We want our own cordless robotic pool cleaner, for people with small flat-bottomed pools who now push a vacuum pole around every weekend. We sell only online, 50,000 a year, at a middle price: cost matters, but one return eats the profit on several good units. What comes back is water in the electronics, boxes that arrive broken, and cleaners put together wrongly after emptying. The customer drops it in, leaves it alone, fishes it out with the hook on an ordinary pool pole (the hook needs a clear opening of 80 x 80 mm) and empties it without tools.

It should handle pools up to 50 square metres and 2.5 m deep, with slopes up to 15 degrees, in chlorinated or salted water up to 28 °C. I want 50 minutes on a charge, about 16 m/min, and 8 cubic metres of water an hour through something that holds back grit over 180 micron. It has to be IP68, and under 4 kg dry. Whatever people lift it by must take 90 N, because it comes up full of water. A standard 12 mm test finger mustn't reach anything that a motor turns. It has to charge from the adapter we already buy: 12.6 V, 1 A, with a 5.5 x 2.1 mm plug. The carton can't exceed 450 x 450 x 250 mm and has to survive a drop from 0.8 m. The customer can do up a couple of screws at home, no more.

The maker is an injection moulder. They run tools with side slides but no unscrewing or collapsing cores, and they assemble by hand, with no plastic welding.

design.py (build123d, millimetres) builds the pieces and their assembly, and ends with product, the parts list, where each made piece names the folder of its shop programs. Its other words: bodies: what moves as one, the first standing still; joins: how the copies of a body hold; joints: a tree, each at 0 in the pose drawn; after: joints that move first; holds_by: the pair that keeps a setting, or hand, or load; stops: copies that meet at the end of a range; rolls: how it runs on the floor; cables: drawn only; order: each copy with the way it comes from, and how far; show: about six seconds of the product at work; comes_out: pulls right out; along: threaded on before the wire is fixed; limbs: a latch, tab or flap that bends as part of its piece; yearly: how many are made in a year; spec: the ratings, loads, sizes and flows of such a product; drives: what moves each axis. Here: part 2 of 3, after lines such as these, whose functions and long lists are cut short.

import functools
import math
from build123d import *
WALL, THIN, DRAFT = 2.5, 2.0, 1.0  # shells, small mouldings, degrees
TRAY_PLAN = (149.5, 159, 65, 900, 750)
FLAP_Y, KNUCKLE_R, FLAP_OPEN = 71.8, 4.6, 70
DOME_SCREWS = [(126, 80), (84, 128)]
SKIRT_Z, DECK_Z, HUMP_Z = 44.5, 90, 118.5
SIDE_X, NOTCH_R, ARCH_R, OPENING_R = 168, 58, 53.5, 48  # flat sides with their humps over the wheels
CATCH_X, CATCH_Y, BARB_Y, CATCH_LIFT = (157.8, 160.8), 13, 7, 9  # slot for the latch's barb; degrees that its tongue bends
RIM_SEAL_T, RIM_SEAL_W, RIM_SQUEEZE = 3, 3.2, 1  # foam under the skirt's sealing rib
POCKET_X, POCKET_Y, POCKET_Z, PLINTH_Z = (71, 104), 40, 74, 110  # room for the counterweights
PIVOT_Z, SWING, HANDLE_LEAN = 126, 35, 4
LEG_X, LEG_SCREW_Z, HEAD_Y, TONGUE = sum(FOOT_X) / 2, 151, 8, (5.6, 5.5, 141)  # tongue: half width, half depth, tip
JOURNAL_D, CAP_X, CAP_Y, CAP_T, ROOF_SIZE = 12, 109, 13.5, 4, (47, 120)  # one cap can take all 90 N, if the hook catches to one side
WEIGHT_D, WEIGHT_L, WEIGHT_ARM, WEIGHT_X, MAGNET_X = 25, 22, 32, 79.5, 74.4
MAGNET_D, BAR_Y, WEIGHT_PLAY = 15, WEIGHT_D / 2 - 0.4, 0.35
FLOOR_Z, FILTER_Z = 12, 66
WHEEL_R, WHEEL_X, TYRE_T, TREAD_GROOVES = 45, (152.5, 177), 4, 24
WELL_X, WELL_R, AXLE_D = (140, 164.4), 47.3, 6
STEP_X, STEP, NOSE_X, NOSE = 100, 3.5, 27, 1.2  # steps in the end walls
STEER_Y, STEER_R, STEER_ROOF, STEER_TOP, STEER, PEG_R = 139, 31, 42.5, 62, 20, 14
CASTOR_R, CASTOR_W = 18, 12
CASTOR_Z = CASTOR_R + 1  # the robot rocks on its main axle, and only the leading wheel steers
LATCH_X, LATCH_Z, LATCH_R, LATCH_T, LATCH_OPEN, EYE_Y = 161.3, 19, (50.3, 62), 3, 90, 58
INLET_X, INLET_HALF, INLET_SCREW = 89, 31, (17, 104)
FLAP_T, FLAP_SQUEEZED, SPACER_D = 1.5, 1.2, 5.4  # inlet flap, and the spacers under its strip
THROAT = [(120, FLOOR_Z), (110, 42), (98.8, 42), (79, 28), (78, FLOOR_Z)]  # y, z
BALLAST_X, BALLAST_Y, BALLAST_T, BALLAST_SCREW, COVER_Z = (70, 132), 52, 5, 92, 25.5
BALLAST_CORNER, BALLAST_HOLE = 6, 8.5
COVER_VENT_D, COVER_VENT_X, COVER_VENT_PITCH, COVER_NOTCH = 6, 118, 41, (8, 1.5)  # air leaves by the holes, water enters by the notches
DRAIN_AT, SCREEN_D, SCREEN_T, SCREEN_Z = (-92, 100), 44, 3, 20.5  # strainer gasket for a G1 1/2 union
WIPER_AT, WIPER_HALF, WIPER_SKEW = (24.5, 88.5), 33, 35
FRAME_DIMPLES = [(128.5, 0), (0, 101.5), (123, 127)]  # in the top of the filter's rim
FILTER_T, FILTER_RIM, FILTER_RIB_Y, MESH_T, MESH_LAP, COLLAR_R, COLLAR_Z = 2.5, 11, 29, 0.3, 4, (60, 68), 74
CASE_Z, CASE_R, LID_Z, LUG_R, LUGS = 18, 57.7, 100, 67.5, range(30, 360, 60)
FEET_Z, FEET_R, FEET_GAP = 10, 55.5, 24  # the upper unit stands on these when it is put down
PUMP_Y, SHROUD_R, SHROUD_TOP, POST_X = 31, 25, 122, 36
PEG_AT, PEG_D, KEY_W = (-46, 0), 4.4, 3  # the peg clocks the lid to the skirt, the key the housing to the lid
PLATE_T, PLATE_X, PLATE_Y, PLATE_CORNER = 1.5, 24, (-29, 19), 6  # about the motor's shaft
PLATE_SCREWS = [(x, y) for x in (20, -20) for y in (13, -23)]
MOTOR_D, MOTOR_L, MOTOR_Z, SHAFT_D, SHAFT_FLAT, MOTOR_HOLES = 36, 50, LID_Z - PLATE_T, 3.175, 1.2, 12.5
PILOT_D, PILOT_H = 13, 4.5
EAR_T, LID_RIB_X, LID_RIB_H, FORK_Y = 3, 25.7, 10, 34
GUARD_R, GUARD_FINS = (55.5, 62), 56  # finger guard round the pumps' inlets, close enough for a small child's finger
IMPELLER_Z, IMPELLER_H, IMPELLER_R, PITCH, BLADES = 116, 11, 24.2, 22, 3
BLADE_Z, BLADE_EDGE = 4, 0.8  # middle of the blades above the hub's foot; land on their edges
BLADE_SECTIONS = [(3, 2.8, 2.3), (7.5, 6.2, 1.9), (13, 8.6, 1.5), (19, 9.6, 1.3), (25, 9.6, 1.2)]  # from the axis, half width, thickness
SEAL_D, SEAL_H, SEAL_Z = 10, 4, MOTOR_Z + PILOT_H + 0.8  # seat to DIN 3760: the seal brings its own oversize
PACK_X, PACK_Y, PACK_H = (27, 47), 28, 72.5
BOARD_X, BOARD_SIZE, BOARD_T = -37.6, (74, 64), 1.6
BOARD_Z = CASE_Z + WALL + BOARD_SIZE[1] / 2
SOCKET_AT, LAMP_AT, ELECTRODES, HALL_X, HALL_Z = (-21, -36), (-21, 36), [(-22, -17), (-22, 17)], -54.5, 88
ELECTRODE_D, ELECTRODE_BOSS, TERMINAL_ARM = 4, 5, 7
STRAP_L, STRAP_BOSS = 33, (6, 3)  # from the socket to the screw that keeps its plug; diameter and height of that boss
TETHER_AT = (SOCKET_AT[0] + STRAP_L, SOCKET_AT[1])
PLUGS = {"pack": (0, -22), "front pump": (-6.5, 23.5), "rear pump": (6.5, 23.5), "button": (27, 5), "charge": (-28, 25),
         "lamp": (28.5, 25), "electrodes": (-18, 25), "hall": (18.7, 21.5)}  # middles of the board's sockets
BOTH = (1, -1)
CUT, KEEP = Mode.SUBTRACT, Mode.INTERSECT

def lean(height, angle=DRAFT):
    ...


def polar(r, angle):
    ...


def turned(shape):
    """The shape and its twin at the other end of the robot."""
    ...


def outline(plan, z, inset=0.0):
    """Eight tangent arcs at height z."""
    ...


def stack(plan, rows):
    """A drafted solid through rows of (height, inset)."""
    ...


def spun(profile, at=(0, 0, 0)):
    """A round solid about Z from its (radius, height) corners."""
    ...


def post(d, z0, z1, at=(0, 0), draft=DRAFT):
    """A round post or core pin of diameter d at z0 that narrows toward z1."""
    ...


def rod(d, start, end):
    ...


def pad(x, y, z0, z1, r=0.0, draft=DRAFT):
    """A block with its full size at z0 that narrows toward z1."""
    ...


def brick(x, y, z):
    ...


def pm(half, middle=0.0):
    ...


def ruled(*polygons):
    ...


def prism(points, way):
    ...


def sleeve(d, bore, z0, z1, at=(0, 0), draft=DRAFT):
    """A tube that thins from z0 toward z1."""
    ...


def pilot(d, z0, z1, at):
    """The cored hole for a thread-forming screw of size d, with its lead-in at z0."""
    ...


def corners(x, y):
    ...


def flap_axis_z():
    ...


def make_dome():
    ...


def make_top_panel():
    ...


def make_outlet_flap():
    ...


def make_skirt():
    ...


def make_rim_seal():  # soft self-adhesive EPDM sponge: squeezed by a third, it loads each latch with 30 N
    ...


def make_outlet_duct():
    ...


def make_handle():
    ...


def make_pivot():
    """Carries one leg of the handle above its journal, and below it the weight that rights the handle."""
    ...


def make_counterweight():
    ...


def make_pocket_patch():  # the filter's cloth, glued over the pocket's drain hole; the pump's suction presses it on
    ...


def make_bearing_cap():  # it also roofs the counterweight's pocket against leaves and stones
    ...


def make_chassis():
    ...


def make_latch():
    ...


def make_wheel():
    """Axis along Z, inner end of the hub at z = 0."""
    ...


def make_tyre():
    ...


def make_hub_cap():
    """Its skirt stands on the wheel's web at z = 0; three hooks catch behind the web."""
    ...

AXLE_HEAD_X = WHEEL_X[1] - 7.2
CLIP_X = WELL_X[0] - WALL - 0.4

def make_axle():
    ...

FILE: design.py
def make_fork():
    """The floor lies at the origin; the wheel's pin lies along X."""
    top = STEER_ROOF - 0.1
    with BuildPart() as p:
        with BuildSketch(Plane.XY.offset(top - WALL)):
            Circle(18)
        extrude(amount=WALL)
        for i in BOTH:
            leg = [(-13, top - WALL), (13, top - WALL), (5.5, CASTOR_Z - 2), (3, CASTOR_Z - 5.5), (-3, CASTOR_Z - 5.5), (-5.5, CASTOR_Z - 2)]
            add(ruled(*([(i * (CASTOR_W / 2 + 2.1 + k * (1.7 - lean(top - z, 0.6))), y, z) for y, z in leg] for k in BOTH)))
        add(rod(3.95, (-12, 0, CASTOR_Z), (12, 0, CASTOR_Z)), mode=CUT)
        add(post(8.2, top, STEER_TOP + 0.7, draft=0.55))
        add(pilot(3.5, STEER_TOP + 0.7, STEER_TOP - 11, (0, 0)), mode=CUT)
        add(post(4, top - WALL, STEER_TOP - 13), mode=CUT)
        add(post(4, top, top + 4, (0, -PEG_R)))
    return p.part


def make_fork_cap():  # presses the wave washer
    with BuildPart() as p:
        add(spun([(1.95, 0), (8.5, 0), (8.4, 4.2), (7.8, 4.8), (6.4, 4.8), (6.3, WALL), (1.95, WALL)]))
    return p.part


def make_steering_wheel():
    h, r = CASTOR_W / 2, CASTOR_R
    half = [(2.25, h), (4.4, h), (4.5, 1.2), (r - 2.7, 1.2), (r - 2.5, h), (r - 1, h), (r - 0.1, h - 1)]
    with BuildPart() as p:
        add(spun([(2.15, 0), *half, (r, 0), *((x, -z) for x, z in half[::-1])]))
    return p.part


def inlet_seat():
    """The top of the inlet's throat, as (y, z): front edge, fold, lower edge."""
    (y0, z0), (y1, z1) = THROAT[2], THROAT[3]
    slope = math.atan2(z0 - z1, y0 - y1)
    fold = y0 - WALL * math.tan(slope / 2)
    return [(THROAT[1][0], z0 + WALL), (fold, z0 + WALL), (y1 - 4, z0 + WALL - (fold - y1 + 4) * math.tan(slope))]


def make_inlet_flap():
    seat = inlet_seat()
    with BuildPart() as p:
        with BuildSketch(Plane.YZ.offset(INLET_X)):
            Polygon(*seat[::-1], *((y, z + FLAP_T) for y, z in seat), align=None)
        extrude(amount=INLET_HALF + 1, both=True)
        add([post(SPACER_D + 0.2, 40, 50, (INLET_X + i * INLET_SCREW[0], INLET_SCREW[1]), 0) for i in BOTH], mode=CUT)
    return p.part


def make_flap_strip():
    with BuildPart() as p:
        with BuildSketch():
            RectangleRounded(2 * INLET_HALF, 9, 1.5)
            with GridLocations(2 * INLET_SCREW[0], 0, 2, 1):
                Circle(1.6, mode=CUT)
        extrude(amount=THIN)
        add([sleeve(SPACER_D, 3.2, 0, -FLAP_SQUEEZED, (i * INLET_SCREW[0], 0), 0) for i in BOTH])  # the screws clamp through these
    return p.part


def make_drain_valve():  # a dished umbrella whose rim presses under the floor; the water's weight opens it when the robot is lifted
    with BuildPart() as p:
        add(spun([(0, -1.7), (4, -1.7), (14, -0.6), (14, 0.3), (13.2, 0.3), (4, -0.4), (1.95, -0.4), (1.95, WALL), (2.7, WALL), (2.7, WALL + 0.5),
                  (1.2, WALL + 3.5), (0, WALL + 3.5)]))
    return p.part


# Lip, barb, neck and head. The lip sweeps the floor, and folds over a 3 mm step with 0.7 N
WIPER_SIDE = [(0.5, -FLOOR_Z), (0.6, -1.6), (2.2, -0.6), (2.2, -0.1), (1.4, -0.1), (1.4, WALL), (3, WALL), (3, WALL + 1.5)]
WIPER_SECTION = WIPER_SIDE + [(-y, z) for y, z in WIPER_SIDE[::-1]]


def make_wiper():  # two stand aslant between the inlets' lanes, and pass the dirt of the middle on to the trailing inlet either way
    with BuildPart() as p:
        with BuildSketch(Plane.YZ):
            Polygon(*WIPER_SECTION, align=None)
        extrude(amount=WIPER_HALF, both=True)
    return p.part


def make_ballast_plate():
    with BuildPart() as p:
        with BuildSketch():
            with Locations((sum(BALLAST_X) / 2 - BALLAST_SCREW, 0)):
                RectangleRounded(BALLAST_X[1] - BALLAST_X[0], 2 * BALLAST_Y, BALLAST_CORNER)
            Circle(BALLAST_HOLE / 2, mode=CUT)
        extrude(amount=BALLAST_T)
    return p.part


def cover_notches():
    (width, height), floor = COVER_NOTCH, FLOOR_Z + WALL
    return pad(pm(width / 2, COVER_VENT_X), pm(2 * BALLAST_Y), floor, floor + height, draft=5)


def make_ballast_cover():
    floor, (x0, x1) = FLOOR_Z + WALL, BALLAST_X
    with BuildPart() as p:
        add(pad((x0 - 2.6, x1 + 2.6), pm(BALLAST_Y + 2.6), floor, COVER_Z + THIN, r=8))
        add(pad((x0 - 0.6, x1 + 0.6), pm(BALLAST_Y + 0.6), floor, COVER_Z, r=6), mode=CUT)
        add([pad((x0 - 1, x1 + 1), pm(0.7, j * 28), COVER_Z + 0.5, floor + BALLAST_T + 0.1) for j in BOTH])  # ribs hold the plate down
        add(rod(3.9, (BALLAST_SCREW, 0, COVER_Z), (BALLAST_SCREW, 0, COVER_Z + THIN)), mode=CUT)
        with BuildSketch(Plane.XY.offset(COVER_Z)):  # one vent for each room between the ribs
            with Locations((COVER_VENT_X, 0)):
                with GridLocations(0, COVER_VENT_PITCH, 1, 3):
                    Circle(COVER_VENT_D / 2)
        extrude(amount=THIN, mode=CUT)
        add(cover_notches(), mode=CUT)
    return p.part


def filter_outline(inset):
    """The screen's outline, moved in by inset: notches for the wheel wells and steering wells, and the collar's hole."""
    with BuildSketch() as s:
        add(Face(outline(TRAY_PLAN, 0, inset - STEP)))
        Rectangle(2 * STEP_X - inset, 400, mode=KEEP)
        add(Face(outline(TRAY_PLAN, 0, inset)))
        with Locations([(i * (WELL_X[0] - WALL + 19.5), 0) for i in BOTH]):
            Rectangle(40 + 2 * inset, 2 * (WELL_R - 1.8 + inset), mode=CUT)
        with Locations([(0, j * STEER_Y) for j in BOTH]):
            Circle(STEER_R - 1 + inset, mode=CUT)
        with Locations([(0, j * (STEER_Y + 25)) for j in BOTH]):
            Rectangle(2 * (STEER_R - 4 + inset), 30, mode=CUT)
        Circle(COLLAR_R[0] + min(inset, COLLAR_R[1] - COLLAR_R[0]), mode=CUT)
    return s.sketch


def make_mesh():
    with BuildPart() as p:
        extrude(filter_outline(MESH_LAP), amount=MESH_T, dir=(0, 0, 1))
    return p.part


def make_filter_frame():
    """Underside at z = 0; the mesh lies flush in it."""
    with BuildSketch() as panes:
        add(filter_outline(FILTER_RIM))
        with GridLocations(0, 2 * FILTER_RIB_Y, 1, 2):
            Rectangle(400, 7, mode=CUT)
        Rectangle(7, 400, mode=CUT)
    with BuildPart() as lips:  # hook over the ends of the chassis
        add(stack(TRAY_PLAN, [(-5, -STEP - 2.2), (0, -STEP - 2.3), (FILTER_T, -STEP - 2.2)]))
        add(stack(TRAY_PLAN, [(-5, -STEP - 0.4), (0, -STEP - 0.2)]), mode=CUT)
        add(stack(TRAY_PLAN, [(0, -1), (FILTER_T, -1)]), mode=CUT)
        add([pad(x, pm(TRAY_PLAN[1] + STEP + 1.3), 0, z) for x in ((STEER_R, STEP_X), (-STEP_X, -STEER_R)) for z in (FILTER_T, -5)], mode=KEEP)
    with BuildPart() as p:
        extrude(filter_outline(0), amount=FILTER_T, dir=(0, 0, 1))
        extrude(panes.sketch, amount=FILTER_T, dir=(0, 0, 1), mode=CUT)
        add(lips.part)
        add(sleeve(2 * COLLAR_R[0] + 4, 2 * COLLAR_R[0], FILTER_T, COLLAR_Z - FILTER_Z))
        add(sleeve(2 * COLLAR_R[1], 2 * COLLAR_R[1] - 4, FILTER_T, FILTER_T + 2.5))
        add([post(3, FILTER_T, FILTER_T - 0.4, at, 30) for x, y in FRAME_DIMPLES for at in sorted(set(corners(x, y)))], mode=CUT)
        add(make_mesh(), mode=CUT)
    return p.part


# ---------------------------------------------------------------- power unit
GLAND_R, GLAND_Z = (59.2, 61.6), (93.4, 97.6)  # O-ring 115 x 3: stretched 3% so that it stays on the spigot, and squeezed by a fifth
MOUTH, SPIGOT_Z = (0.8, 2.2), 90  # the housing's lead-in of 20 degrees, wider than the ring; the spigot's end
RIM_R = GLAND_R[1] + WALL


def make_dry_housing():
    floor, upper = CASE_Z + WALL, GLAND_R[0] + WALL
    bore, gland = GLAND_R
    room = spun([(0, floor), (CASE_R - WALL - 1, floor), (CASE_R - WALL, floor + 1), (CASE_R - WALL + 1, COLLAR_Z + WALL), (bore, COLLAR_Z + WALL),
                 (bore + 0.35, GLAND_Z[0]), (gland - 0.04, GLAND_Z[0]), (gland, LID_Z - MOUTH[1]), (gland + MOUTH[0], LID_Z), (0, LID_Z)])
    slot_x, half = BOARD_X + BOARD_T / 2, BOARD_SIZE[0] / 2
    with BuildPart() as guides:  # slots for the board's edges
        for j in BOTH:
            for x in pm(BOARD_T / 2 + 1.2, slot_x):
                add(pad(pm(1.1, x), sorted((j * (half - 2.5), j * 50)), floor - 1, floor + 14, draft=0.6))
            add(pad(pm(2, slot_x), sorted((j * (half + 0.3), j * 50)), floor - 1, floor + 6, draft=0.6))
        add(post(2 * CASE_R - WALL, CASE_Z, COLLAR_Z, draft=-1), mode=KEEP)
    with BuildPart() as feet:  # stand proud of button, lamp and plug; the gaps let the air out from under the electrodes
        add(sleeve(2 * FEET_R, 2 * FEET_R - 4.4, CASE_Z, FEET_Z))
        add([pad(pm(60), pm(FEET_GAP / 2), FEET_Z, CASE_Z).rotate(Axis.Z, a) for a in (45, 135)], mode=CUT)
    with BuildPart() as p:
        add(spun([(0, CASE_Z), (CASE_R - 2, CASE_Z), (CASE_R, CASE_Z + 2), (CASE_R + 1, COLLAR_Z), (upper, COLLAR_Z), (upper + 0.3, GLAND_Z[0] - 2.9),
                  (RIM_R - 0.1, GLAND_Z[0] - 2.9), (RIM_R, LID_Z), (0, LID_Z)]))
        add(feet.part)
        with BuildSketch(Plane.XY.offset(LID_Z)):  # ears; the screws go in from below, so pack and board are reached with the dome on
            with PolarLocations(LUG_R - 1, len(LUGS), LUGS[0]):
                SlotCenterToCenter(2, 8.4)
            with PolarLocations(LUG_R, len(LUGS), LUGS[0]):
                Circle(1.6, mode=CUT)
        extrude(amount=-EAR_T)
        add(room, mode=CUT)
        add(guides.part)
        x0, x1 = PACK_X  # cradle for the pack
        add(pad((x0 - 2.1, x1 + 2.1), pm(PACK_Y + 2.1), floor - 1, floor + 22, r=12, draft=0.6))
        add(pad((x0 - 0.4, x1 + 0.4), pm(PACK_Y + 0.4), floor + 22, floor, r=10.3, draft=0.6), mode=CUT)
        add(pad((bore - 2.7, bore + 1.5), pm(KEY_W / 2), COLLAR_Z + 1, SPIGOT_Z + 2.4, draft=0.6))  # key for the lid
        add([post(9, floor - 1, CASE_Z + ELECTRODE_BOSS, at) for at in ELECTRODES])
        add([post(6.6, CASE_Z, CASE_Z + 0.75, at) for at in ELECTRODES], mode=CUT)  # seats of their O-rings
        for at, d in [((0, 0), 12.2), (SOCKET_AT, 8.2), (LAMP_AT, 8.2), *((at, ELECTRODE_D + 0.2) for at in ELECTRODES)]:
            add(rod(d, (*at, CASE_Z), (*at, CASE_Z + ELECTRODE_BOSS)), mode=CUT)
        d, height = STRAP_BOSS  # blind boss for the strap of the socket's plug
        add([post(d, CASE_Z, CASE_Z - height, TETHER_AT), post(7, floor - 1, floor + 6, TETHER_AT)])
        add(pilot(2.9, CASE_Z - height, floor + 4, TETHER_AT), mode=CUT)
    return p.part


def plate_screws():
    return [(j * x, j * (PUMP_Y + y)) for j in BOTH for x, y in PLATE_SCREWS]


def make_housing_lid():
    top, r = LID_Z + WALL, GLAND_R[0]
    posts, heads = corners(POST_X, PUMP_Y), corners(MOTOR_HOLES, PUMP_Y)
    pilot_top, seal_top = MOTOR_Z + PILOT_H + 0.2, SEAL_Z + 2 * SEAL_H
    with BuildPart() as ribs:  # against the water's pressure
        add([pad(pm(0.9, i * LID_RIB_X), pm(60), LID_Z, LID_Z - LID_RIB_H, draft=0.7) for i in BOTH])
        add(pad(pm(LID_RIB_X), pm(0.9), LID_Z, LID_Z - LID_RIB_H, draft=0.7))
        add(post(2 * r - 2.6, LID_Z, LID_Z - LID_RIB_H), mode=KEEP)
    with BuildPart() as forks:  # their funnels find the board's top edge from 3 mm to each side
        x, edge = BOARD_X + BOARD_T / 2, BOARD_Z + BOARD_SIZE[1] / 2
        add([pad(pm(5.2, x), pm(1, j * FORK_Y), LID_Z, edge - 7, draft=0.6) for j in BOTH])
        funnel = [(BOARD_T / 2 + 0.1, edge + 0.5), (BOARD_T / 2 + 0.15, edge - 2.5), (BOARD_T / 2 + 3, edge - 7)]
        add(prism([(x + i * u, -50, z) for i in BOTH for u, z in funnel[::i]], (0, 100, 0)), mode=CUT)
    with BuildPart() as p:
        with BuildSketch(Plane.XY.offset(LID_Z)):
            Circle(RIM_R)
            with PolarLocations(LUG_R - 2, len(LUGS), LUGS[0]):
                SlotCenterToCenter(4, 8.4)
        extrude(amount=WALL)
        add([post(7, top, LID_Z + 9.5, polar(LUG_R, a)) for a in LUGS])
        add([pilot(2.9, LID_Z, LID_Z + 7.5, polar(LUG_R, a)) for a in LUGS], mode=CUT)
        add(ribs.part)
        add(spun([(r - 2.2, LID_Z), (GLAND_R[1] - 0.12, LID_Z), (GLAND_R[1] - 0.16, GLAND_Z[1]), (r + 0.03, GLAND_Z[1]), (r - 0.06, SPIGOT_Z + 1.8),
                  (r - 0.7, SPIGOT_Z), (r - 2, SPIGOT_Z)]))  # spigot; its shoulder pushes the ring past the housing's lead-in
        add(pad(pm(4, r), pm(KEY_W / 2 + 0.6), SPIGOT_Z, SPIGOT_Z + 2.8, draft=12), mode=CUT)  # notch for the housing's key
        add([post(8, top, HUMP_Z - WALL, at) for at in posts])
        add([pilot(3.5, HUMP_Z - WALL, top, at) for at in posts], mode=CUT)
        add(spun([(0, top), (PEG_D / 2, top), (PEG_D / 2 - 0.15, HUMP_Z - 0.8), (PEG_D / 2 - 0.8, HUMP_Z), (0, HUMP_Z)], (*PEG_AT, 0)))
        fin = pad(GUARD_R, pm(0.9), top, HUMP_Z - WALL - 0.5, draft=0.7)
        add([fin.rotate(Axis.Z, 360 * (k + 0.5) / GUARD_FINS) for k in range(GUARD_FINS)])
        add([post(6.8, top, LID_Z + 10.6, at) for at in plate_screws()])
        add([pilot(2.9, LID_Z, LID_Z + 8.7, at) for at in plate_screws()], mode=CUT)
        add([post(10.6, top, LID_Z + 4.8, at) for at in heads])  # blind pockets for the heads of the motors' screws
        add(turned(spun([(0, top), (8.8, top), (8.7, pilot_top + THIN), (7.4, pilot_top + THIN), (7.25, seal_top + THIN), (0, seal_top + THIN)],
                        (0, PUMP_Y, 0))))
        add([post(6.6, LID_Z, LID_Z + 2.8, at) for at in heads], mode=CUT)
        # One stepped bore centres the motor's pilot and both seals, and the pilot shuts the seals in
        a, b = PILOT_D / 2 + 0.08, SEAL_D / 2
        seat = [(0, LID_Z), (a + 0.35, LID_Z), (a + 0.02, LID_Z + 0.5), (a - 0.01, pilot_top), (b + 0.4, pilot_top), (b + 0.04, SEAL_Z),
                (b - 0.04, seal_top), (2.2, seal_top), (2.2, seal_top + THIN), (0, seal_top + THIN)]
        add(turned(spun(seat, (0, PUMP_Y, 0))), mode=CUT)
        add(pad(pm(3.8, HALL_X), pm(6.8), LID_Z, HALL_Z + 4))  # pocket for the Hall switch
        add(pad(pm(2.15, HALL_X), pm(5.15), HALL_Z + 4, LID_Z, draft=0.6), mode=CUT)
        add(forks.part)
    return p.part


PLATE_HOLES = [(PILOT_D + 0.2, (0, 0)), *((3.4, (i * MOTOR_HOLES, 0)) for i in BOTH), *((3.4, at) for at in PLATE_SCREWS)]


def make_motor_plate():
    """Floats with its motor until the screws draw it flat under the lid, on heat paste. It spreads the motor's loss, 4.4 W on average,
    into the lid that the pumped water sweeps: 5 K/W, so the motor stays under 55 C and the cells under 45 C in water of 28 C."""
    with BuildPart() as p:
        with BuildSketch():
            with Locations((0, sum(PLATE_Y) / 2)):
                RectangleRounded(2 * PLATE_X, PLATE_Y[1] - PLATE_Y[0], PLATE_CORNER)
            for d, at in PLATE_HOLES:
                with Locations(at):
                    Circle(d / 2, mode=CUT)
        extrude(amount=PLATE_T)
    return p.part


def screw_z(angle):
    """Height of the blades' left-handed screw surface: turned anticlockwise from above, it lifts the water."""
    return BLADE_Z - PITCH * angle / 360


def blade():
    """A foil on that surface: flat above, arched below, and thin at both edges."""
    def section(x, half, thick):
        spots = [(x, u * half, screw_z(math.degrees(math.atan2(u * half, x))), u) for u in (k / 4 - 1 for k in range(9))]
        face = Edge.make_spline([(x, y, z + BLADE_EDGE / 2) for x, y, z, _ in spots])
        back = Edge.make_spline([(x, y, z - BLADE_EDGE / 2 - (thick - BLADE_EDGE) * (1 - u * u)) for x, y, z, u in spots[::-1]])
        return Wire([face, Edge.make_line(face @ 1, back @ 0), back, Edge.make_line(back @ 1, face @ 0)])
    return Solid.make_loft([section(*row) for row in BLADE_SECTIONS]) & post(2 * IMPELLER_R, 0, IMPELLER_H, draft=0)


def hub_third():
    """A third of the hub, widest along its blade and drafted to both ends."""
    section = lambda a: ((3, 0), (4.4, 0), (4.55, screw_z(a)), (4.4, IMPELLER_H), (3, IMPELLER_H))
    return Solid.make_loft([Wire.make_polygon([(*polar(r, a), z) for r, z in section(a)]) for a in range(-60, 61, 10)])


def make_impeller():
    with BuildPart() as p:
        add(post(7, 0, IMPELLER_H, draft=0))
        add([hub_third().rotate(Axis.Z, 360 * k / BLADES) for k in range(BLADES)])
        add([blade().rotate(Axis.Z, 360 * k / BLADES) for k in range(BLADES)])
        with BuildSketch():
            Circle(SHAFT_D / 2 + 0.02)
            with Locations((SHAFT_FLAT + 0.02, 0)):
                Rectangle(2, 4, align=(Align.MIN, Align.CENTER), mode=CUT)
        extrude(amount=IMPELLER_H, mode=CUT)
    return p.part


def make_socket_plug():
    """The housing's underside lies at z = 0. A cap that snaps over the sealed socket and keeps its contacts dry, with a strap and an eye."""
    with BuildPart() as p:
        with BuildSketch(Plane.XY.offset(-2.7)):
            with Locations((STRAP_L, 0)):
                Rectangle(STRAP_L - 7.5, 5, align=(Align.MAX, Align.CENTER))
                Circle(5.5)
                Circle(STRAP_BOSS[0] / 2 + 0.1, mode=CUT)
        extrude(amount=1.5)
        add(spun([(0, -5.1), (6.5, -5.1), (6.5, -3.5), (6, -3.1), (6, -2.3), (6.9, -1.2), (8.7, -1.2), (8.7, -6.7), (0, -6.7)]))
        add(brick((-15, -7), pm(3), (-6.7, -5.2)))  # pull tab
    return p.part


PAD_SIZE = (14, 36, 10)


def make_pack_pad():
    with BuildPart() as p:
        with BuildSketch():
            RectangleRounded(*PAD_SIZE[:2], 2)
        extrude(amount=PAD_SIZE[2])
    return p.part


def make_control_board():
    with BuildPart() as p:
        with BuildSketch():
            RectangleRounded(*BOARD_SIZE, 2)
        extrude(amount=BOARD_T)
    return p.part


# ---------------------------------------------------------------- bought parts
SHAFT_SEAT, SHAFT_END = IMPELLER_Z - MOTOR_Z, IMPELLER_Z - MOTOR_Z + IMPELLER_H + 5.5
TERMINAL_X, TERMINAL_Z = 12, -MOTOR_L - 5


def make_motor():  # 540 size: pilot 13, two M3 holes 25 apart
    with BuildPart() as p:
        r, bore = MOTOR_D / 2, SHAFT_D / 2 + 0.03
        add(spun([(0, -MOTOR_L - 4), (6.5, -MOTOR_L - 4), (6.5, -MOTOR_L), (r, -MOTOR_L), (r, -1), (r - 1, 0), (PILOT_D / 2, 0),
                  (PILOT_D / 2, PILOT_H), (bore, PILOT_H), (bore, -8), (12.3, -8), (12.3, -42), (bore, -42), (bore, -MOTOR_L - 2), (0, -MOTOR_L - 2)]))
        add([rod(3, (i * MOTOR_HOLES, 0, 0), (i * MOTOR_HOLES, 0, -6)) for i in BOTH], mode=CUT)
        add([brick(pm(0.3, i * TERMINAL_X), pm(2), (TERMINAL_Z, -MOTOR_L)) for i in BOTH])
    return p.part


def make_motor_rotor():
    with BuildPart() as p:
        r, thread = SHAFT_D / 2, SHAFT_SEAT + IMPELLER_H - 0.5
        add(spun([(0, -MOTOR_L - 1.8), (r, -MOTOR_L - 1.8), (r, -41.8), (11.8, -41.8), (11.8, -8.2), (r, -8.2), (r, thread), (1.5, thread),
                  (1.5, SHAFT_END - 0.3), (1.2, SHAFT_END), (0, SHAFT_END)]))
        add(sleeve(5, 2.3, SHAFT_SEAT - 0.65, SHAFT_SEAT, draft=0), mode=CUT)  # groove for DIN 6799 2.3, which carries the impeller
        add(brick((SHAFT_FLAT, 3), pm(3), (SHAFT_SEAT, SHAFT_END)), mode=CUT)
    return p.part


def make_shaft_seal():
    with BuildPart() as p:
        r = SHAFT_D / 2
        add(spun([(r + 0.5, 0), (SEAL_D / 2 + 0.1, 0), (SEAL_D / 2 + 0.1, SEAL_H), (4, SEAL_H), (4, 1.2), (2.8, 1.2), (2.8, 3.2), (r + 0.4, 3.2),
                  (r - 0.2, 2.5)]))
    return p.part


def make_pack():  # three 18650 cells and their protection board in a sleeve
    with BuildPart() as p:
        with BuildSketch():
            SlotOverall(2 * PACK_Y, PACK_X[1] - PACK_X[0], rotation=90)
        extrude(amount=PACK_H)
        chamfer(p.edges().group_by(Axis.Z)[0], 1)
    return p.part


def make_button():  # latching M12 panel button; the underside of its head lies on z = 0
    with BuildPart() as p:
        add(spun([(0, 3.8), (4.5, 3.8), (4.5, 2.4), (7.7, 2.4), (8.8, 1.4), (8.8, 0), (7.9, 0), (7.9, 1.15), (6, 1.15), (6, -11), (5, -11),
                  (5, -16), (0, -16)]))
        add([brick(pm(1), pm(0.25, j * 2.5), (-20, -16)) for j in BOTH])
    return p.part


GROOVED_HEAD = [(4, -8), (4, 1.15), (5.9, 1.15), (5.9, 0), (6.8, 0)]  # M8 neck, and the groove for an O-ring 8 x 1.5 under the head


def make_socket():  # 5.5 x 2.1 panel socket with a potted back, tight without its plug
    with BuildPart() as p:
        add(spun([(0, -13), (3.25, -13), (3.25, -8), *GROOVED_HEAD, (6.8, 1.6), (6.2, 2.2), (6.2, 3.3), (6.8, 3.5), (6.8, 4.4), (6.2, 5), (2.85, 5),
                  (2.85, -4.5), (1, -4.5), (1, 4), (0, 4)]))
    return p.part


def make_lamp():  # sealed panel lamp; the water presses its head onto the O-ring
    with BuildPart() as p:
        add(spun([(0, -13), (3.25, -13), (3.25, -8), *GROOVED_HEAD, (6.8, 1.8), (5.8, 2.6), (3, 2.6), (2, 3.4), (0, 3.6)]))
    return p.part


def make_terminal():  # angled ring terminal, crimped to its lead before it is fitted
    with BuildPart() as p:
        with BuildSketch():
            Circle(4)
            Rectangle(TERMINAL_ARM, 3.4, align=(Align.MIN, Align.CENTER))
            Circle(ELECTRODE_D / 2 + 0.15, mode=CUT)
        extrude(amount=0.8)
        add(post(3.4, 0, 8, (TERMINAL_ARM, 0), 0))
    return p.part


def make_drain_screen():
    with BuildPart() as p:
        r, t = SCREEN_D / 2, SCREEN_T
        add(spun([(0, t / 2 - 0.15), (r - 4, t / 2 - 0.15), (r - 4, 0), (r, 0), (r, t), (r - 4, t), (r - 4, t / 2 + 0.15), (0, t / 2 + 0.15)]))
    return p.part


def make_hall_switch():
    with BuildPart() as p:
        Box(4, 10, LID_Z - HALL_Z, align=(Align.CENTER, Align.CENTER, Align.MIN))
    return p.part


def make_ring(d, bore, h):
    with BuildPart() as p:
        with BuildSketch():
            Circle(d / 2)
            Circle(bore / 2, mode=CUT)
        extrude(amount=h)
    return p.part


def make_pin(d, length, edge=0.3):
    with BuildPart() as p:
        Cylinder(d / 2, length, align=(Align.CENTER, Align.CENTER, Align.MIN))
        chamfer(p.edges().filter_by(GeomType.CIRCLE), edge)
    return p.part


def make_o_ring(bore, cord):
    with BuildPart() as p:
        Torus((bore + cord) / 2, cord / 2)
    return p.part


def make_nut(d, flats, h, collar=0.0):
    with BuildPart() as p:
        with BuildSketch():
            RegularPolygon(flats / 2, 6, major_radius=False)
        extrude(amount=h)
        if collar:
            add(post(flats - 0.3, h, h + collar, draft=12))
        add(rod(d, (0, 0, 0), (0, 0, h + collar)), mode=CUT)
    return p.part

def make_clip(groove, outside, thickness):  # DIN 6799
    with BuildPart() as p:
        with BuildSketch():
            Circle(outside / 2)
            Circle(groove / 2, mode=CUT)
            Polygon((-0.42 * groove, 0), (-0.52 * groove, -1.2 * groove - 1), (0.52 * groove, -1.2 * groove - 1), (0.42 * groove, 0), align=None, mode=CUT)
        extrude(amount=thickness)
    return p.part


def make_screw(d, length, head, height, point):
    """Pan head with a cross recess."""
    with BuildPart() as p:
        add(spun([(0, height), (0.32 * head, height), (head / 2, 0.55 * height), (head / 2, 0), (d / 2, 0), (d / 2, point - length),
                  (max(d / 2 - point, 0.1 * d), -length), (0, -length)]))
        add([pad(pm(0.28 * head), pm(0.45), height, 0.45 * height, draft=12).rotate(Axis.Z, a) for a in (0, 90)], mode=CUT)
    return p.part


def make_tapping_screw(d, length):
    return make_screw(d, length, round(1.89 * d, 1), 0.83 * d, 0.8 * d)


# ---------------------------------------------------------------- assembly
ENDS = [Location(), Rot(0, 0, 180)]  # copy 1 is the right or rear one, copy 2 the left or front one
OVER = Rot(180, 0, 0)
LEANING = Pos(0, 0, PIVOT_Z) * Rot(HANDLE_LEAN, 0, 0) * Pos(0, 0, -PIVOT_Z)
TO_X = Rot(0, 90, 0)
BOB_Z = PIVOT_Z - WEIGHT_ARM
CASE_FLOOR = CASE_Z + WALL
LEDGE_Z = THROAT[1][1] + WALL
STRIP_Z = LEDGE_Z + FLAP_SQUEEZED


def twice(place):
    return [end * place for end in ENDS]


if __name__ == "__main__":
    latch, wheel, tyre, hub_cap, axle, clip = make_latch(), make_wheel(), make_tyre(), make_hub_cap(), make_axle(), make_clip(5, 11, 0.7)
    fork, fork_cap, steering_wheel, wave_washer = make_fork(), make_fork_cap(), make_steering_wheel(), make_ring(16, 8.4, 0.5)
    inlet_flap, flap_strip, drain_valve = make_inlet_flap(), make_flap_strip(), make_drain_valve()
    ballast_plate, ballast_cover, washer = make_ballast_plate(), make_ballast_cover(), make_ring(9, 4.3, 0.8)
    outlet_flap, outlet_duct, pivot, counterweight, bearing_cap = make_outlet_flap(), make_outlet_duct(), make_pivot(), make_counterweight(), make_bearing_cap()
    motor, rotor, impeller, seal, electrode = make_motor(), make_motor_rotor(), make_impeller(), make_shaft_seal(), make_screw(4, 12, 8, 3.1, 0.5)
    latch_pin, wheel_pin, impeller_nut, motor_screw = make_pin(4, 14, 0.4), make_pin(4, 20, 0.4), make_nut(3, 5.5, 2.4, 1.6), make_screw(3, 6, 5.6,
        2.4, 0.36)
    screw_29x10, screw_29x13, screw_35x13, screw_35x16 = (make_tapping_screw(*s) for s in ((2.9, 9.5), (2.9, 13), (3.5, 13), (3.5, 16)))
    impeller_clip, wiper, drain_screen, magnet = make_clip(2.3, 6, 0.6), make_wiper(), make_drain_screen(), make_pin(MAGNET_D, 5, 0.15)
    motor_plate, panel_ring, panel_nut = make_motor_plate(), make_o_ring(8, 1.5), make_nut(8, 13, 4)
    electrode_ring, terminal, electrode_nut = make_o_ring(4, 1), make_terminal(), make_nut(4, 7, 2.9, 2.1)
    pocket_patch = make_pocket_patch()
    wheel_places, pump_places = twice(Pos(WHEEL_X[0], 0, WHEEL_R) * TO_X), twice(Pos(0, PUMP_Y, MOTOR_Z))
    assembly = Compound(children=[
        Location() * make_chassis(),  # Chassis-1
        *[at * latch for at in ENDS],  # Latch
        *[at * latch_pin for j in BOTH for at in twice(Pos(LATCH_X, j * LATCH_R[1], LATCH_Z) * Rot(90 * j, 0, 0))],  # Latch pin
        *[at * wheel for at in wheel_places],  # Wheel
        *[at * tyre for at in wheel_places],  # Tyre
        *[at * hub_cap for at in twice(Pos(WHEEL_X[1] - 7.5, 0, WHEEL_R) * TO_X)],  # Hub cap
        *[at * axle for at in twice(Pos(AXLE_HEAD_X, 0, WHEEL_R) * TO_X)],  # Axle
        *[at * clip for at in twice(Pos(CLIP_X - 0.72, 0, WHEEL_R) * TO_X * Rot(0, 0, 90))],  # Axle clip
        *[at * fork for at in twice(Pos(0, STEER_Y, 0))],  # Fork
        *[at * steering_wheel for at in twice(Pos(0, STEER_Y, CASTOR_Z) * TO_X)],  # Steering wheel
        *[at * wheel_pin for at in twice(Pos(-10, STEER_Y, CASTOR_Z) * TO_X)],  # Steering wheel pin
        *[at * wave_washer for at in twice(Pos(0, STEER_Y, STEER_TOP))],  # Wave washer
        *[at * fork_cap for at in twice(Pos(0, STEER_Y, STEER_TOP + 0.7))],  # Fork cap
        *[at * screw_35x13 for at in twice(Pos(0, STEER_Y, STEER_TOP + 0.7 + WALL))],  # Fork screw
        *[at * inlet_flap for at in ENDS],  # Inlet flap
        *[at * flap_strip for at in twice(Pos(INLET_X, INLET_SCREW[1], STRIP_Z))],  # Flap strip
        *[at * screw_29x10 for i in BOTH for at in twice(Pos(INLET_X + i * INLET_SCREW[0], INLET_SCREW[1], STRIP_Z + THIN))],  # Strip screw
        *[at * drain_valve for at in twice(Pos(*DRAIN_AT, FLOOR_Z))],  # Drain valve
        *[at * drain_screen for at in twice(Pos(*DRAIN_AT, SCREEN_Z))],  # Drain screen
        *[at * wiper for at in twice(Pos(*WIPER_AT, FLOOR_Z) * Rot(0, 0, WIPER_SKEW))],  # Wiper
        *[at * ballast_plate for at in twice(Pos(BALLAST_SCREW, 0, FLOOR_Z + WALL))],  # Ballast plate
        *[at * ballast_cover for at in ENDS],  # Ballast cover
        *[at * washer for at in twice(Pos(BALLAST_SCREW, 0, COVER_Z + THIN))],  # Cover washer
        *[at * screw_35x13 for at in twice(Pos(BALLAST_SCREW, 0, COVER_Z + THIN + 0.8))],  # Cover screw
        Pos(0, 0, FILTER_Z) * make_filter_frame(),  # Filter frame-1
        Pos(0, 0, FILTER_Z) * make_mesh(),  # Mesh-1
        Location() * make_skirt(),  # Skirt-1
        Pos(0, 0, FILTER_Z + FILTER_T - RIM_SQUEEZE) * make_rim_seal(),  # Rim seal-1
        *[at * pocket_patch for at in twice(Pos(LEG_X, 0, POCKET_Z))],  # Pocket patch
        Location() * make_dome(),  # Dome-1
        *[Pos(*at, DECK_Z - WALL) * OVER * screw_35x13 for x, y in DOME_SCREWS for at in corners(x, y)],  # Dome screw
        Location() * make_top_panel(),  # Top panel-1
        *[at * outlet_flap for at in ENDS],  # Outlet flap
        *[at * outlet_duct for at in ENDS],  # Outlet duct
        *[Pos(*at, HUMP_Z + WALL) * screw_35x16 for at in corners(POST_X, PUMP_Y)],  # Duct screw
        LEANING * make_handle(),  # Handle-1
        *[LEANING * at * pivot for at in ENDS],  # Pivot
        *[LEANING * at * counterweight for at in twice(Pos(WEIGHT_X, 0, BOB_Z) * TO_X)],  # Counterweight
        *[LEANING * at * magnet for at in twice(Pos(WEIGHT_X - 5.05, 0, BOB_Z) * TO_X)],  # Magnet
        *[LEANING * Pos(i * LEG_X, -HEAD_Y - 1, LEG_SCREW_Z) * Rot(90, 0, 0) * screw_29x13 for i in BOTH],  # Handle screw
        *[at * bearing_cap for at in twice(Pos(CAP_X, 0, PIVOT_Z))],  # Bearing cap
        *[Pos(*at, PIVOT_Z + CAP_T) * screw_35x13 for at in corners(CAP_X, CAP_Y)],  # Cap screw
        Location() * make_dry_housing(),  # Dry housing-1
        Location() * make_housing_lid(),  # Housing lid-1
        Pos(0, 0, sum(GLAND_Z) / 2) * make_o_ring(2 * GLAND_R[0] - 0.4, 3),  # Lid O-ring-1
        *[Pos(*polar(LUG_R, a), LID_Z - EAR_T) * OVER * screw_29x10 for a in LUGS],  # Lid screw
        *[at * motor_plate for at in pump_places],  # Motor plate
        *[Pos(*at, MOTOR_Z) * OVER * screw_29x10 for at in plate_screws()],  # Plate screw
        *[Pos(0, j * PUMP_Y, MOTOR_Z) * motor for j in BOTH],  # Motor
        *[at * rotor for at in pump_places],  # Motor rotor
        *[Pos(*at, MOTOR_Z + PLATE_T) * motor_screw for at in corners(MOTOR_HOLES, PUMP_Y)],  # Motor screw
        *[at * seal for k in range(2) for at in twice(Pos(0, PUMP_Y, SEAL_Z + k * SEAL_H))],  # Shaft seal
        *[at * impeller_clip for at in twice(Pos(0, PUMP_Y, IMPELLER_Z - 0.6))],  # Impeller clip
        *[at * impeller for at in twice(Pos(0, PUMP_Y, IMPELLER_Z))],  # Impeller
        *[at * impeller_nut for at in twice(Pos(0, PUMP_Y, IMPELLER_Z + IMPELLER_H))],  # Impeller nut
        Pos(sum(PACK_X) / 2, 0, CASE_FLOOR) * make_pack(),  # Battery pack-1
        Pos(sum(PACK_X) / 2, 0, CASE_FLOOR + PACK_H) * make_pack_pad(),  # Pack pad-1
        Pos(BOARD_X, 0, BOARD_Z) * Location(Plane.YZ) * make_control_board(),  # Control board-1
        Pos(HALL_X, 0, HALL_Z) * make_hall_switch(),  # Hall switch-1
        Pos(0, 0, CASE_Z) * OVER * make_button(),  # Button-1
        Pos(0, 0, CASE_Z - 0.575) * make_o_ring(12, 1.5),  # Button O-ring-1
        Pos(0, 0, CASE_FLOOR) * make_nut(12, 15, 2.5),  # Button nut-1
        Pos(*SOCKET_AT, CASE_Z) * OVER * make_socket(),  # Charge socket-1
        Pos(*SOCKET_AT, CASE_Z - 0.575) * panel_ring,  # Socket O-ring-1
        Pos(*SOCKET_AT, CASE_FLOOR) * panel_nut,  # Socket nut-1
        Pos(*SOCKET_AT, CASE_Z) * make_socket_plug(),  # Socket plug-1
        Pos(*TETHER_AT, CASE_Z - STRAP_BOSS[1] - 0.8) * make_ring(9, 3.2, 0.8),  # Strap washer-1
        Pos(*TETHER_AT, CASE_Z - STRAP_BOSS[1] - 0.8) * OVER * screw_29x10,  # Strap screw-1
        Pos(*LAMP_AT, CASE_Z) * OVER * make_lamp(),  # Status lamp-1
        Pos(*LAMP_AT, CASE_Z - 0.575) * panel_ring,  # Lamp O-ring-1
        Pos(*LAMP_AT, CASE_FLOOR) * panel_nut,  # Lamp nut-1
        *[Pos(*at, CASE_Z) * OVER * electrode for at in ELECTRODES],  # Electrode
        *[Pos(*at, CASE_Z + 0.375) * electrode_ring for at in ELECTRODES],  # Electrode O-ring
        *[Pos(*at, CASE_Z + ELECTRODE_BOSS) * Rot(0, 0, 90 * j) * terminal for at, j in zip(ELECTRODES, BOTH)],  # Electrode terminal
        *[Pos(*at, CASE_Z + ELECTRODE_BOSS + 0.8) * electrode_nut for at in ELECTRODES],  # Electrode nut
    ])


def copies(name, *numbers):
    return [f"{name}-{n}" for n in numbers]


def several(name, count):
    return copies(name, *range(1, count + 1))


def made(name, material, finish, **more):
    return {name: {"folder": name.lower().replace(" ", "_"), "material": material, "finish": finish, **more}}


def bought(name, sold_as, finish="stainless steel", **more):
    return {name: {"bought": sold_as, "finish": finish, **more}}


def fastener(name, size):
    return bought(name, size, material=STAINLESS)


def thread(male, d, pitch, start, end):
    return {"male": male, "d": d, "pitch": pitch, "from": start, "to": end}


def hinge(name, on, moves, at, axis, **more):
    return {"name": name, "type": "hinge", "on": on, "moves": moves, "at": at, "axis": axis, **more}


def put(names, way, travel):
    return {"put": [names] if isinstance(names, str) else names, "from": way, "travel": travel}


def wire(d, colour, *way):
    return {"d": d, "finish": f"{colour} plastic", "through": [["upper unit", list(at), list(to)] for at, to in way]}


def pin_at(plug, pin, x=BOARD_X + BOARD_T, dz=0):
    return x, PLUGS[plug][0] + pin, BOARD_Z + PLUGS[plug][1] + dz


def lead(d, colour, plug, pin, *way):
    """A wire from one pin of a socket on the board through the places and directions given."""
    return wire(d, colour, (pin_at(plug, pin), RIGHT), *way)


def hanging(d, colour, plug, pin, end):
    """A lead that leaves its plug, turns down in front of the board and ends on the housing's floor."""
    return lead(d, colour, plug, pin, (pin_at(plug, pin, -28), RIGHT), (pin_at(plug, pin, -22.5, -5.5), DOWN), (end, DOWN))


def pump_leads(plug, s):
    """Down between the motors and up to their terminals, long enough to lay the lid beside the housing. Plus is pin 1 and the terminal at +X."""
    return [lead(1.8, colour, plug, -2 * i * s, (pin_at(plug, -2 * i * s, i * TERMINAL_X - 7), RIGHT), ((i * TERMINAL_X, 8 * s, 68), DOWN),
                 ((i * TERMINAL_X, 8 * s, 36), DOWN), ((i * TERMINAL_X, 19.5 * s, 24.5), (0, s, 0)), ((i * TERMINAL_X, s * PUMP_Y, TERMINALS_Z), UP))
            for i, colour in ((1, "red"), (-1, "black"))]


NAVY, PALE, BLACK, SMOKE = "#1b2060 plastic", "#e3e1e4 plastic", "#141416 plastic", "#6d7f88 clear plastic"
STAINLESS = "stainless steel 316"
MOTOR = "brushed DC motor, 540 size, 12 V 30 W, 4500 rpm, long stainless shaft with groove, flat and M3 end"
UP, DOWN, RIGHT, LEFT = [0, 0, 1], [0, 0, -1], [1, 0, 0], [-1, 0, 0]
SIDES, PUMPS = [("right", 1, 1), ("left", 2, -1)], [("rear", 1, 1), ("front", 2, -1)]  # name, copy, sign
LEAN_Y, LEAN_Z = polar(1, HANDLE_LEAN), polar(1, HANDLE_LEAN + 90)
TERMINALS_Z = MOTOR_Z + TERMINAL_Z
OPEN_LATCHES = {f"{side} latch": LATCH_OPEN for side, _, _ in SIDES}
UPPER_UNIT = {
    "Skirt": 1, "Rim seal": 1, "Pocket patch": 2, "Dome": 1, "Dome screw": 8, "Top panel": 1, "Outlet duct": 2, "Duct screw": 4,
    "Bearing cap": 2, "Cap screw": 4,
    "Dry housing": 1, "Housing lid": 1, "Lid O-ring": 1, "Lid screw": 6, "Motor plate": 2, "Plate screw": 8, "Motor": 2, "Motor screw": 4,
    "Shaft seal": 4, "Battery pack": 1, "Pack pad": 1, "Control board": 1, "Hall switch": 1, "Button": 1, "Button O-ring": 1, "Button nut": 1,
    "Charge socket": 1, "Socket O-ring": 1, "Socket nut": 1, "Socket plug": 1, "Strap washer": 1, "Strap screw": 1,
    "Status lamp": 1, "Lamp O-ring": 1, "Lamp nut": 1, "Electrode": 2, "Electrode O-ring": 2, "Electrode terminal": 2, "Electrode nut": 2}

# One pump at a time moves about 6 m3/h: in at both inlets, up through the mesh, out under its own flap. The jet rolls the robot at 16 m/min.
# The water's drag, 80 N mm, then lays the handle on its stop against a righting moment of 38 N mm x sine of its angle; up a slope of 15
# degrees 24 N mm still hold it 24 degrees over, at 6 mT. At a wall the handle rises, the field at the Hall switch goes from 3 to 14 mT, and
# the other pump starts. The jet leaves nearly level, high above the axle, and presses the leading end down, so each direction is steered
# by another wheel and runs on a track of its own. The controller's firmware isn't part of this design.
product = {
    "name": "CF 45 AKU cordless pool cleaner",
    "yearly": 50000,
    "pieces": {
        **made("Dome", "ABS", NAVY),
        **made("Top panel", "ABS", "#0a0a0a plastic"),
        **made("Outlet flap", "ABS", NAVY),
        **made("Skirt", "ABS", PALE),
        **made("Rim seal", "foam", "#303030 plastic"),
        **made("Pocket patch", "fabric", "#f0f0f4 plastic"),
        **made("Outlet duct", "ABS", BLACK),
        **made("Handle", "PC", SMOKE),
        **made("Pivot", "acetal (POM)", BLACK),
        **made("Counterweight", STAINLESS, "stainless steel"),
        **made("Bearing cap", "ABS", BLACK),
        **made("Chassis", "ABS", BLACK),
        **made("Latch", "acetal (POM)", BLACK),
        **made("Wheel", "PP", BLACK),
        **made("Tyre", "TPE", "#2e2e31 plastic"),
        **made("Hub cap", "PP", "#1d4f9c plastic"),
        **made("Axle", STAINLESS, "stainless steel"),
        **made("Fork", "acetal (POM)", BLACK),
        **made("Fork cap", "acetal (POM)", BLACK),
        **made("Steering wheel", "PP", BLACK),
        **made("Inlet flap", "silicone", "#3a3a3d plastic"),
        **made("Flap strip", "ABS", BLACK),
        **made("Drain valve", "silicone", "#3a3a3d plastic"),
        **made("Wiper", "TPE", "#2e2e31 plastic"),
        **made("Ballast plate", STAINLESS, "stainless steel"),  # sinks the robot against the air in its dry housing
        **made("Ballast cover", "ABS", BLACK),
        **made("Filter frame", "PP", BLACK),
        **made("Mesh", "fabric", "#f0f0f4 plastic"),
        **made("Dry housing", "PC-ABS V0", BLACK),
        **made("Housing lid", "PC-ABS V0", BLACK),
        **made("Motor plate", "aluminium 5052-H32", "aluminium"),
        **made("Impeller", "PP-GF30", "#d8d8d0 plastic"),
        **made("Socket plug", "silicone", "#3a3a3d plastic"),
        **made("Pack pad", "foam", "#303030 plastic"),
        **made("Control board", "FR4", "#1d6b35 plastic"),
        **bought("Motor", MOTOR, "zinc steel", material="steel", grams=115,
                 threads=[thread(False, 3, 0.5, [i * MOTOR_HOLES, 0, 0], [i * MOTOR_HOLES, 0, -6]) for i in BOTH]),
        **bought("Motor rotor", MOTOR, material=STAINLESS, grams=65,  # iron and copper on a stainless shaft
                 threads=[thread(True, 3, 0.5, [0, 0, SHAFT_SEAT + IMPELLER_H - 0.5], [0, 0, SHAFT_END])]),
        **bought("Shaft seal", "rotary lip seal 3.175 x 10 x 4, FKM", "black rubber", material="rubber FKM", grams=0.5),
        **bought("Battery pack", "lithium-ion battery pack 3S 18650, 11.1 V 2600 mAh, with protection board and thermistor", "#2a62c4 plastic", grams=155),
        **bought("Hall switch", "Hall switch 5 V, on at 10 mT and off at 7 mT of either pole, in a potted case, with leads", BLACK, grams=1),
        **bought("Button", "latching on-off push button switch M12, IP68, 24 V 2 A", material=STAINLESS, grams=9,
                 threads=[thread(True, 12, 0.75, [0, 0, 0], [0, 0, -11])]),
        **bought("Button nut", "panel nut M12 x 0.75", material=STAINLESS, grams=2, threads=[thread(False, 12, 0.75, [0, 0, 0], [0, 0, 2.5])]),
        **bought("Charge socket", "sealed DC panel socket 5.5 x 2.1, M8, IP68 unmated, 24 V 3 A", material=STAINLESS, grams=6,
                 threads=[thread(True, 8, 1, [0, 0, 0], [0, 0, -8])]),
        **bought("Status lamp", "sealed panel indicator M8 with a blue LED, IP68, 10 mA", "#3d7bff clear plastic", material="PC", grams=2,
                 threads=[thread(True, 8, 1, [0, 0, 0], [0, 0, -8])]),
        **bought("Electrode terminal", "angled crimp ring terminal M4, tinned copper", "zinc steel", material="copper", grams=0.6),
        **bought("Drain screen", "strainer gasket 44 x 36 x 3, EPDM rim with 180 micron stainless cloth", "black rubber", material="rubber EPDM", grams=3),
        **bought("Magnet", "neodymium disc magnet 15 x 5, N42, epoxy-coated", BLACK, grams=6.6),
        **bought("Lid O-ring", "ORING 115x3", "black rubber", material="rubber EPDM"),
        **bought("Button O-ring", "ORING 12x1.5", "black rubber", material="rubber EPDM"),
        **bought("Socket O-ring", "ORING 8x1.5", "black rubber", material="rubber EPDM"),
        **bought("Lamp O-ring", "ORING 8x1.5", "black rubber", material="rubber EPDM"),
        **bought("Electrode O-ring", "ORING 4x1", "black rubber", material="rubber EPDM"),
        **bought("Wave washer", "light wave spring washer 8.4 x 16 x 0.2, free height 1.8, 20 N at 0.7", material=STAINLESS, grams=0.3,
                 flexible=True),
        **fastener("Latch pin", "grooved pin ISO 8741, 4 x 14"),
        **fastener("Steering wheel pin", "grooved pin ISO 8745, 4 x 20"),
        **fastener("Motor screw", "ISO7045 M3x6"),
        **fastener("Socket nut", "ISO4035 M8x1"),
        **fastener("Lamp nut", "ISO4035 M8x1"),
        **fastener("Electrode", "ISO7045 M4x12"),  # 34 apart, so that no drop or fingertip bridges the two
        **fastener("Electrode nut", "ISO10511 M4"),
        **fastener("Strap washer", "wide washer ISO 7093, 3.2 x 9 x 0.8"),
        **fastener("Strap screw", "TAPPING 2.9x9.5"),
        **fastener("Impeller nut", "ISO10511 M3"),
        **fastener("Impeller clip", "DIN6799 2.3"),
        **fastener("Axle clip", "DIN6799 5"),
        **fastener("Cover washer", "ISO7089 M4"),
        **fastener("Strip screw", "TAPPING 2.9x9.5"),
        **fastener("Lid screw", "TAPPING 2.9x9.5"),
        **fastener("Plate screw", "TAPPING 2.9x9.5"),
        **fastener("Handle screw", "TAPPING 2.9x13"),
        **fastener("Cover screw", "TAPPING 3.5x13"),
        **fastener("Fork screw", "TAPPING 3.5x13"),
        **fastener("Dome screw", "TAPPING 3.5x13"),
        **fastener("Cap screw", "TAPPING 3.5x13"),
        **fastener("Duct screw", "TAPPING 3.5x16"),
    },
    "bodies": {
        "chassis": ["Chassis-1"],
        "filter": ["Filter frame-1", "Mesh-1"],
        "upper unit": [c for name, count in UPPER_UNIT.items() for c in several(name, count)],
        "handle": ["Handle-1", *several("Magnet", 2), *several("Pivot", 2), *several("Counterweight", 2), *several("Handle screw", 2)],
        **{f"{side} wheel": [f"{p}-{n}" for p in ("Wheel", "Tyre", "Hub cap")] for side, n, _ in SIDES},
        **{f"{side} latch": [f"Latch-{n}"] for side, n, _ in SIDES},
        **{f"{end} impeller": [f"{p}-{n}" for p in ("Motor rotor", "Impeller clip", "Impeller", "Impeller nut")] for end, n, _ in PUMPS},
        **{f"{end} outlet flap": [f"Outlet flap-{n}"] for end, n, _ in PUMPS},
        **{f"{end} fork": [f"{p}-{n}" for p in ("Fork", "Fork cap", "Fork screw", "Steering wheel pin")] for end, n, _ in PUMPS},
        **{f"{end} wheel": [f"Steering wheel-{n}"] for end, n, _ in PUMPS},
    },
    "joins": [
        ["Top panel-1", "Dome-1", "snap"], ["Mesh-1", "Filter frame-1", "overmould"], ["Rim seal-1", "Skirt-1", "glue"],
        ["Hall switch-1", "Housing lid-1", "glue"], ["Pack pad-1", "Battery pack-1", "glue"], ["Socket plug-1", "Charge socket-1", "snap"],
        ["Lid O-ring-1", "Housing lid-1", "press"],  # stretched onto the spigot
        *[[f"{a}-{n}", f"{b}-{n}", how] for n in (1, 2) for a, b, how in (
            ("Tyre", "Wheel", "overmould"), ("Hub cap", "Wheel", "snap"), ("Counterweight", "Pivot", "snap"), ("Steering wheel pin", "Fork", "press"))],
        *[[c, "Chassis-1", "press"] for c in several("Latch pin", 4)],
        *[[c, "Chassis-1", "snap"] for c in several("Drain valve", 2) + several("Wiper", 2)],
        *[[c, "Chassis-1", "press"] for c in several("Drain screen", 2)],
        *[[c, "Skirt-1", "glue"] for c in several("Pocket patch", 2)],
        *[[c, "Housing lid-1", "press"] for c in several("Shaft seal", 4)],
        *[[f"Motor screw-{k}", f"Motor-{(k + 1) // 2}", "glue"] for k in range(1, 5)],  # thread lock
    ],
    "joints": [
        # Upper unit and filter are lifted off by hand; in use the two latches hold them down. Drawn as slides
        {"name": "upper unit", "type": "slide", "on": "chassis", "moves": "upper unit", "at": [0, 0, FILTER_Z], "axis": UP, "range": [0, 100],
         "comes_out": True, "holds_by": "hand", "after": OPEN_LATCHES},
        {"name": "filter", "type": "slide", "on": "chassis", "moves": "filter", "at": [0, 0, FILTER_Z], "axis": UP, "range": [0, 35],
         "comes_out": True, "holds_by": "hand", "after": {**OPEN_LATCHES, "upper unit": 100}},
        hinge("handle", "upper unit", "handle", [0, 0, PIVOT_Z], RIGHT, range=[-SWING - HANDLE_LEAN, SWING - HANDLE_LEAN], holds_by="load"),
        *[hinge(f"{end} impeller", "upper unit", f"{end} impeller", [0, s * PUMP_Y, IMPELLER_Z], UP) for end, _, s in PUMPS],
        *[hinge(f"{end} outlet flap", "upper unit", f"{end} outlet flap", [0, s * FLAP_Y, flap_axis_z()], [s, 0, 0], range=[0, FLAP_OPEN],
                holds_by="load") for end, _, s in PUMPS],
        *[hinge(f"{side} wheel", "chassis", f"{side} wheel", [s * sum(WHEEL_X) / 2, 0, WHEEL_R], RIGHT) for side, _, s in SIDES],
        *[hinge(f"{side} latch", "chassis", f"{side} latch", [s * LATCH_X, 0, LATCH_Z], [0, s, 0], range=[0, LATCH_OPEN],
                after={f"{side} catch": CATCH_LIFT},  # a pull of 30 N on the tab lifts the catch by its ramp
                holds_by=[f"Latch-{n}", "Skirt-1"]) for side, n, s in SIDES],
        *[hinge(f"{end} steering", "chassis", f"{end} fork", [0, s * STEER_Y, STEER_ROOF], UP, range=[-STEER, STEER],
                holds_by=[f"Wave washer-{n}", f"Fork cap-{n}"]) for end, n, s in PUMPS],
        *[hinge(f"{end} wheel", f"{end} fork", f"{end} wheel", [0, s * STEER_Y, CASTOR_Z], RIGHT) for end, _, s in PUMPS],
    ],
    "limbs": [
        *[{"name": f"{side} catch", "of": f"Latch-{n}", "box": [[150, -BARB_Y - 1, WHEEL_R + ARCH_R - 2], [SIDE_X, BARB_Y + 1, WHEEL_R + ARCH_R + 3]],
           "at": [s * SIDE_X, 0, WHEEL_R + ARCH_R + 0.7], "axis": [0, s, 0], "range": [0, CATCH_LIFT]} for side, n, s in SIDES],
        *[{"name": f"{end} inlet flap", "of": f"Inlet flap-{n}", "box": [[INLET_X - 35, 70, 25], [INLET_X + 35, inlet_seat()[1][0], 50]],
           "at": [s * INLET_X, s * inlet_seat()[1][0], LEDGE_Z + FLAP_T], "axis": [-s, 0, 0], "range": [0, 50]} for end, n, s in PUMPS],
    ],
    "stops": [
        *[{"joint": "handle", "at": s * SWING - HANDLE_LEAN, "between": ["Pivot-1", "Skirt-1"]} for s in BOTH],
        *[{"joint": f"{end} steering", "at": s * STEER, "between": [f"Fork-{n}", "Chassis-1"]} for end, n, _ in PUMPS for s in BOTH],
        *[{"joint": f"{end} outlet flap", "at": 0, "between": [f"Outlet flap-{n}", f"Outlet duct-{n}"]} for end, n, _ in PUMPS],
        *[{"joint": f"{end} outlet flap", "at": FLAP_OPEN, "between": [f"Outlet flap-{n}", "Dome-1"]} for end, n, _ in PUMPS],
        *[{"joint": f"{side} latch", "at": LATCH_OPEN, "between": [f"Latch-{n}", "Chassis-1"]} for side, n, _ in SIDES],
    ],
    "drives": [{"joint": f"{end} impeller", "by": [f"Motor-{n}", f"Motor rotor-{n}"], "rated": 0.045, "peak": 0.07, "speed": 27000}
               for end, n, _ in PUMPS],  # peak: at the 4 A to which the controller holds a motor
    "rolls": {"along": [0, -1, 0], "wheels": [*([f"{side} wheel", f"Tyre-{n}"] for side, n, _ in SIDES),
                                              *([f"{end} wheel", f"Steering wheel-{n}"] for end, n, _ in PUMPS)]},
    # Rails: 11.1 V from the pack (J1, with its thermistor) through a 5 A fuse; 2.7 A for one pump at a time. 12.6 V, 1 A in from the charge
    # socket (J2) through the switch Q4 and Q5, which stays open unless the controller finds the cells at 0 to 45 C and the adapter under 13 V.
    # 5 V, 15 mA from the regulator, which the button (J5) or the adapter feeds: switched off, both pumps' gates fall to ground.
    # Rear pump (J3) and front pump (J4): MOSFETs Q1 and Q2 with flywheel diodes and one shunt. Lamp (J6): transistor Q3; it shows charging too.
    # Controller's inputs: Hall switch of the handle (J7), and the electrodes (J8), which stop the pumps out of water.
    # Both pumps take one kind of lead, plus on pin 1; every other socket is of a kind of its own. The plugs are left off
    "cables": [
        *[lead(d, colour, "pack", pin, (pin_at("pack", pin, -23), RIGHT), (pin_at("pack", pin, -16, 7), UP), ((-16, pin, 55), UP),
               ((-8, 0.6 * pin, 63), RIGHT), ((PACK_X[0], 0.6 * pin, 63), RIGHT))
          for d, colour, pin in ((1.8, "red", -4), (1.2, "white", 0), (1.8, "black", 4))],
        *[w for end, _, s in PUMPS for w in pump_leads(f"{end} pump", s)],
        *[lead(1.2, "yellow", "button", 0.75 * j, ((-24, 20 + j, 56 + j), (0.4, -1, -0.2)), ((-13, 11.6, 52 + j), (1, -0.2, -0.2)),
               ((0, 2.5 * j, CASE_Z + 20), DOWN)) for j in BOTH],
        *[hanging(1.4, colour, "charge", 1.25 * j, (SOCKET_AT[0], SOCKET_AT[1] + 1.5 * j, CASE_Z + 13)) for j, colour in ((-1, "red"), (1, "black"))],
        *[hanging(1.2, colour, "lamp", j, (LAMP_AT[0], LAMP_AT[1] + 1.5 * j, CASE_Z + 13)) for j, colour in ((-1, "blue"), (1, "black"))],
        *[hanging(1.2, "green", "electrodes", -1.25 * j, (x, y + j * TERMINAL_ARM, CASE_Z + ELECTRODE_BOSS + 8))
          for j, (x, y) in zip(BOTH, ELECTRODES)],
        wire(2, "grey", (pin_at("hall", 0, -33, 2), UP), (pin_at("hall", 0, -33, 9), UP), (pin_at("hall", -1, -39.5, 15.5), LEFT),
             ((-46, 16.5, 83), DOWN), ((-47, 16, 50), DOWN), ((-48.5, 8, 42), (-0.2, -1, 0)), ((-50, 0, 50), UP), ((HALL_X, 0, HALL_Z), UP)),
    ],
    "order": [
        *[{"group": f"{end} motor", "steps": [
            {"put": [f"Motor plate-{n}"]}, put([f"Motor-{n}", f"Motor rotor-{n}"], DOWN, 50), put(copies("Motor screw", 2 * n - 1, 2 * n), UP, 50)]}
          for end, n, _ in PUMPS],
        # The shafts enter the greased seals from behind their lips, under a fitting sleeve that covers thread, flat and groove
        {"group": "lid", "steps": [
            {"put": ["Housing lid-1"]}, put(copies("Shaft seal", 3, 4), DOWN, 35), put(copies("Shaft seal", 1, 2), DOWN, 35),
            put(["Hall switch-1", "Lid O-ring-1"], DOWN, 25), put("@rear motor", DOWN, 60), put("@front motor", DOWN, 60),
            put(several("Plate screw", 8), DOWN, 70)]},
        # The pack is plugged to the board before the board slides in
        {"group": "power unit", "steps": [
            {"put": ["Dry housing-1"]}, put(["Button O-ring-1", "Socket O-ring-1", "Lamp O-ring-1", *several("Electrode O-ring", 2)], DOWN, 15),
            put(["Button-1", "Charge socket-1", "Status lamp-1", *several("Electrode", 2)], DOWN, 35),
            put(["Button nut-1", "Socket nut-1", "Lamp nut-1", *several("Electrode terminal", 2)], UP, 90), put(several("Electrode nut", 2), UP, 90),
            put("Socket plug-1", DOWN, 15), put("Strap washer-1", DOWN, 15), put("Strap screw-1", DOWN, 20),
            put("Battery pack-1", UP, 85), put("Pack pad-1", UP, 15), put("Control board-1", UP, 85),
            put("@lid", UP, 75), put(several("Lid screw", 6), DOWN, 100),
            *[put(f"Impeller clip-{n}", [0, s, 0], 50) for _, n, s in PUMPS], put(several("Impeller", 2), UP, 25), put(several("Impeller nut", 2), UP, 12)]},
        # Both pivots carry a magnet, so either fits either side
        *[{"group": f"{side} pivot", "steps": [{"put": [f"Pivot-{n}"]}, put(f"Magnet-{n}", [s, 0, 0], 45), put(f"Counterweight-{n}", [s, 0, 0], 40)]}
          for side, n, s in SIDES],
        {"group": "dome", "steps": [{"put": ["Dome-1"]}, put("Top panel-1", UP, 25)]},
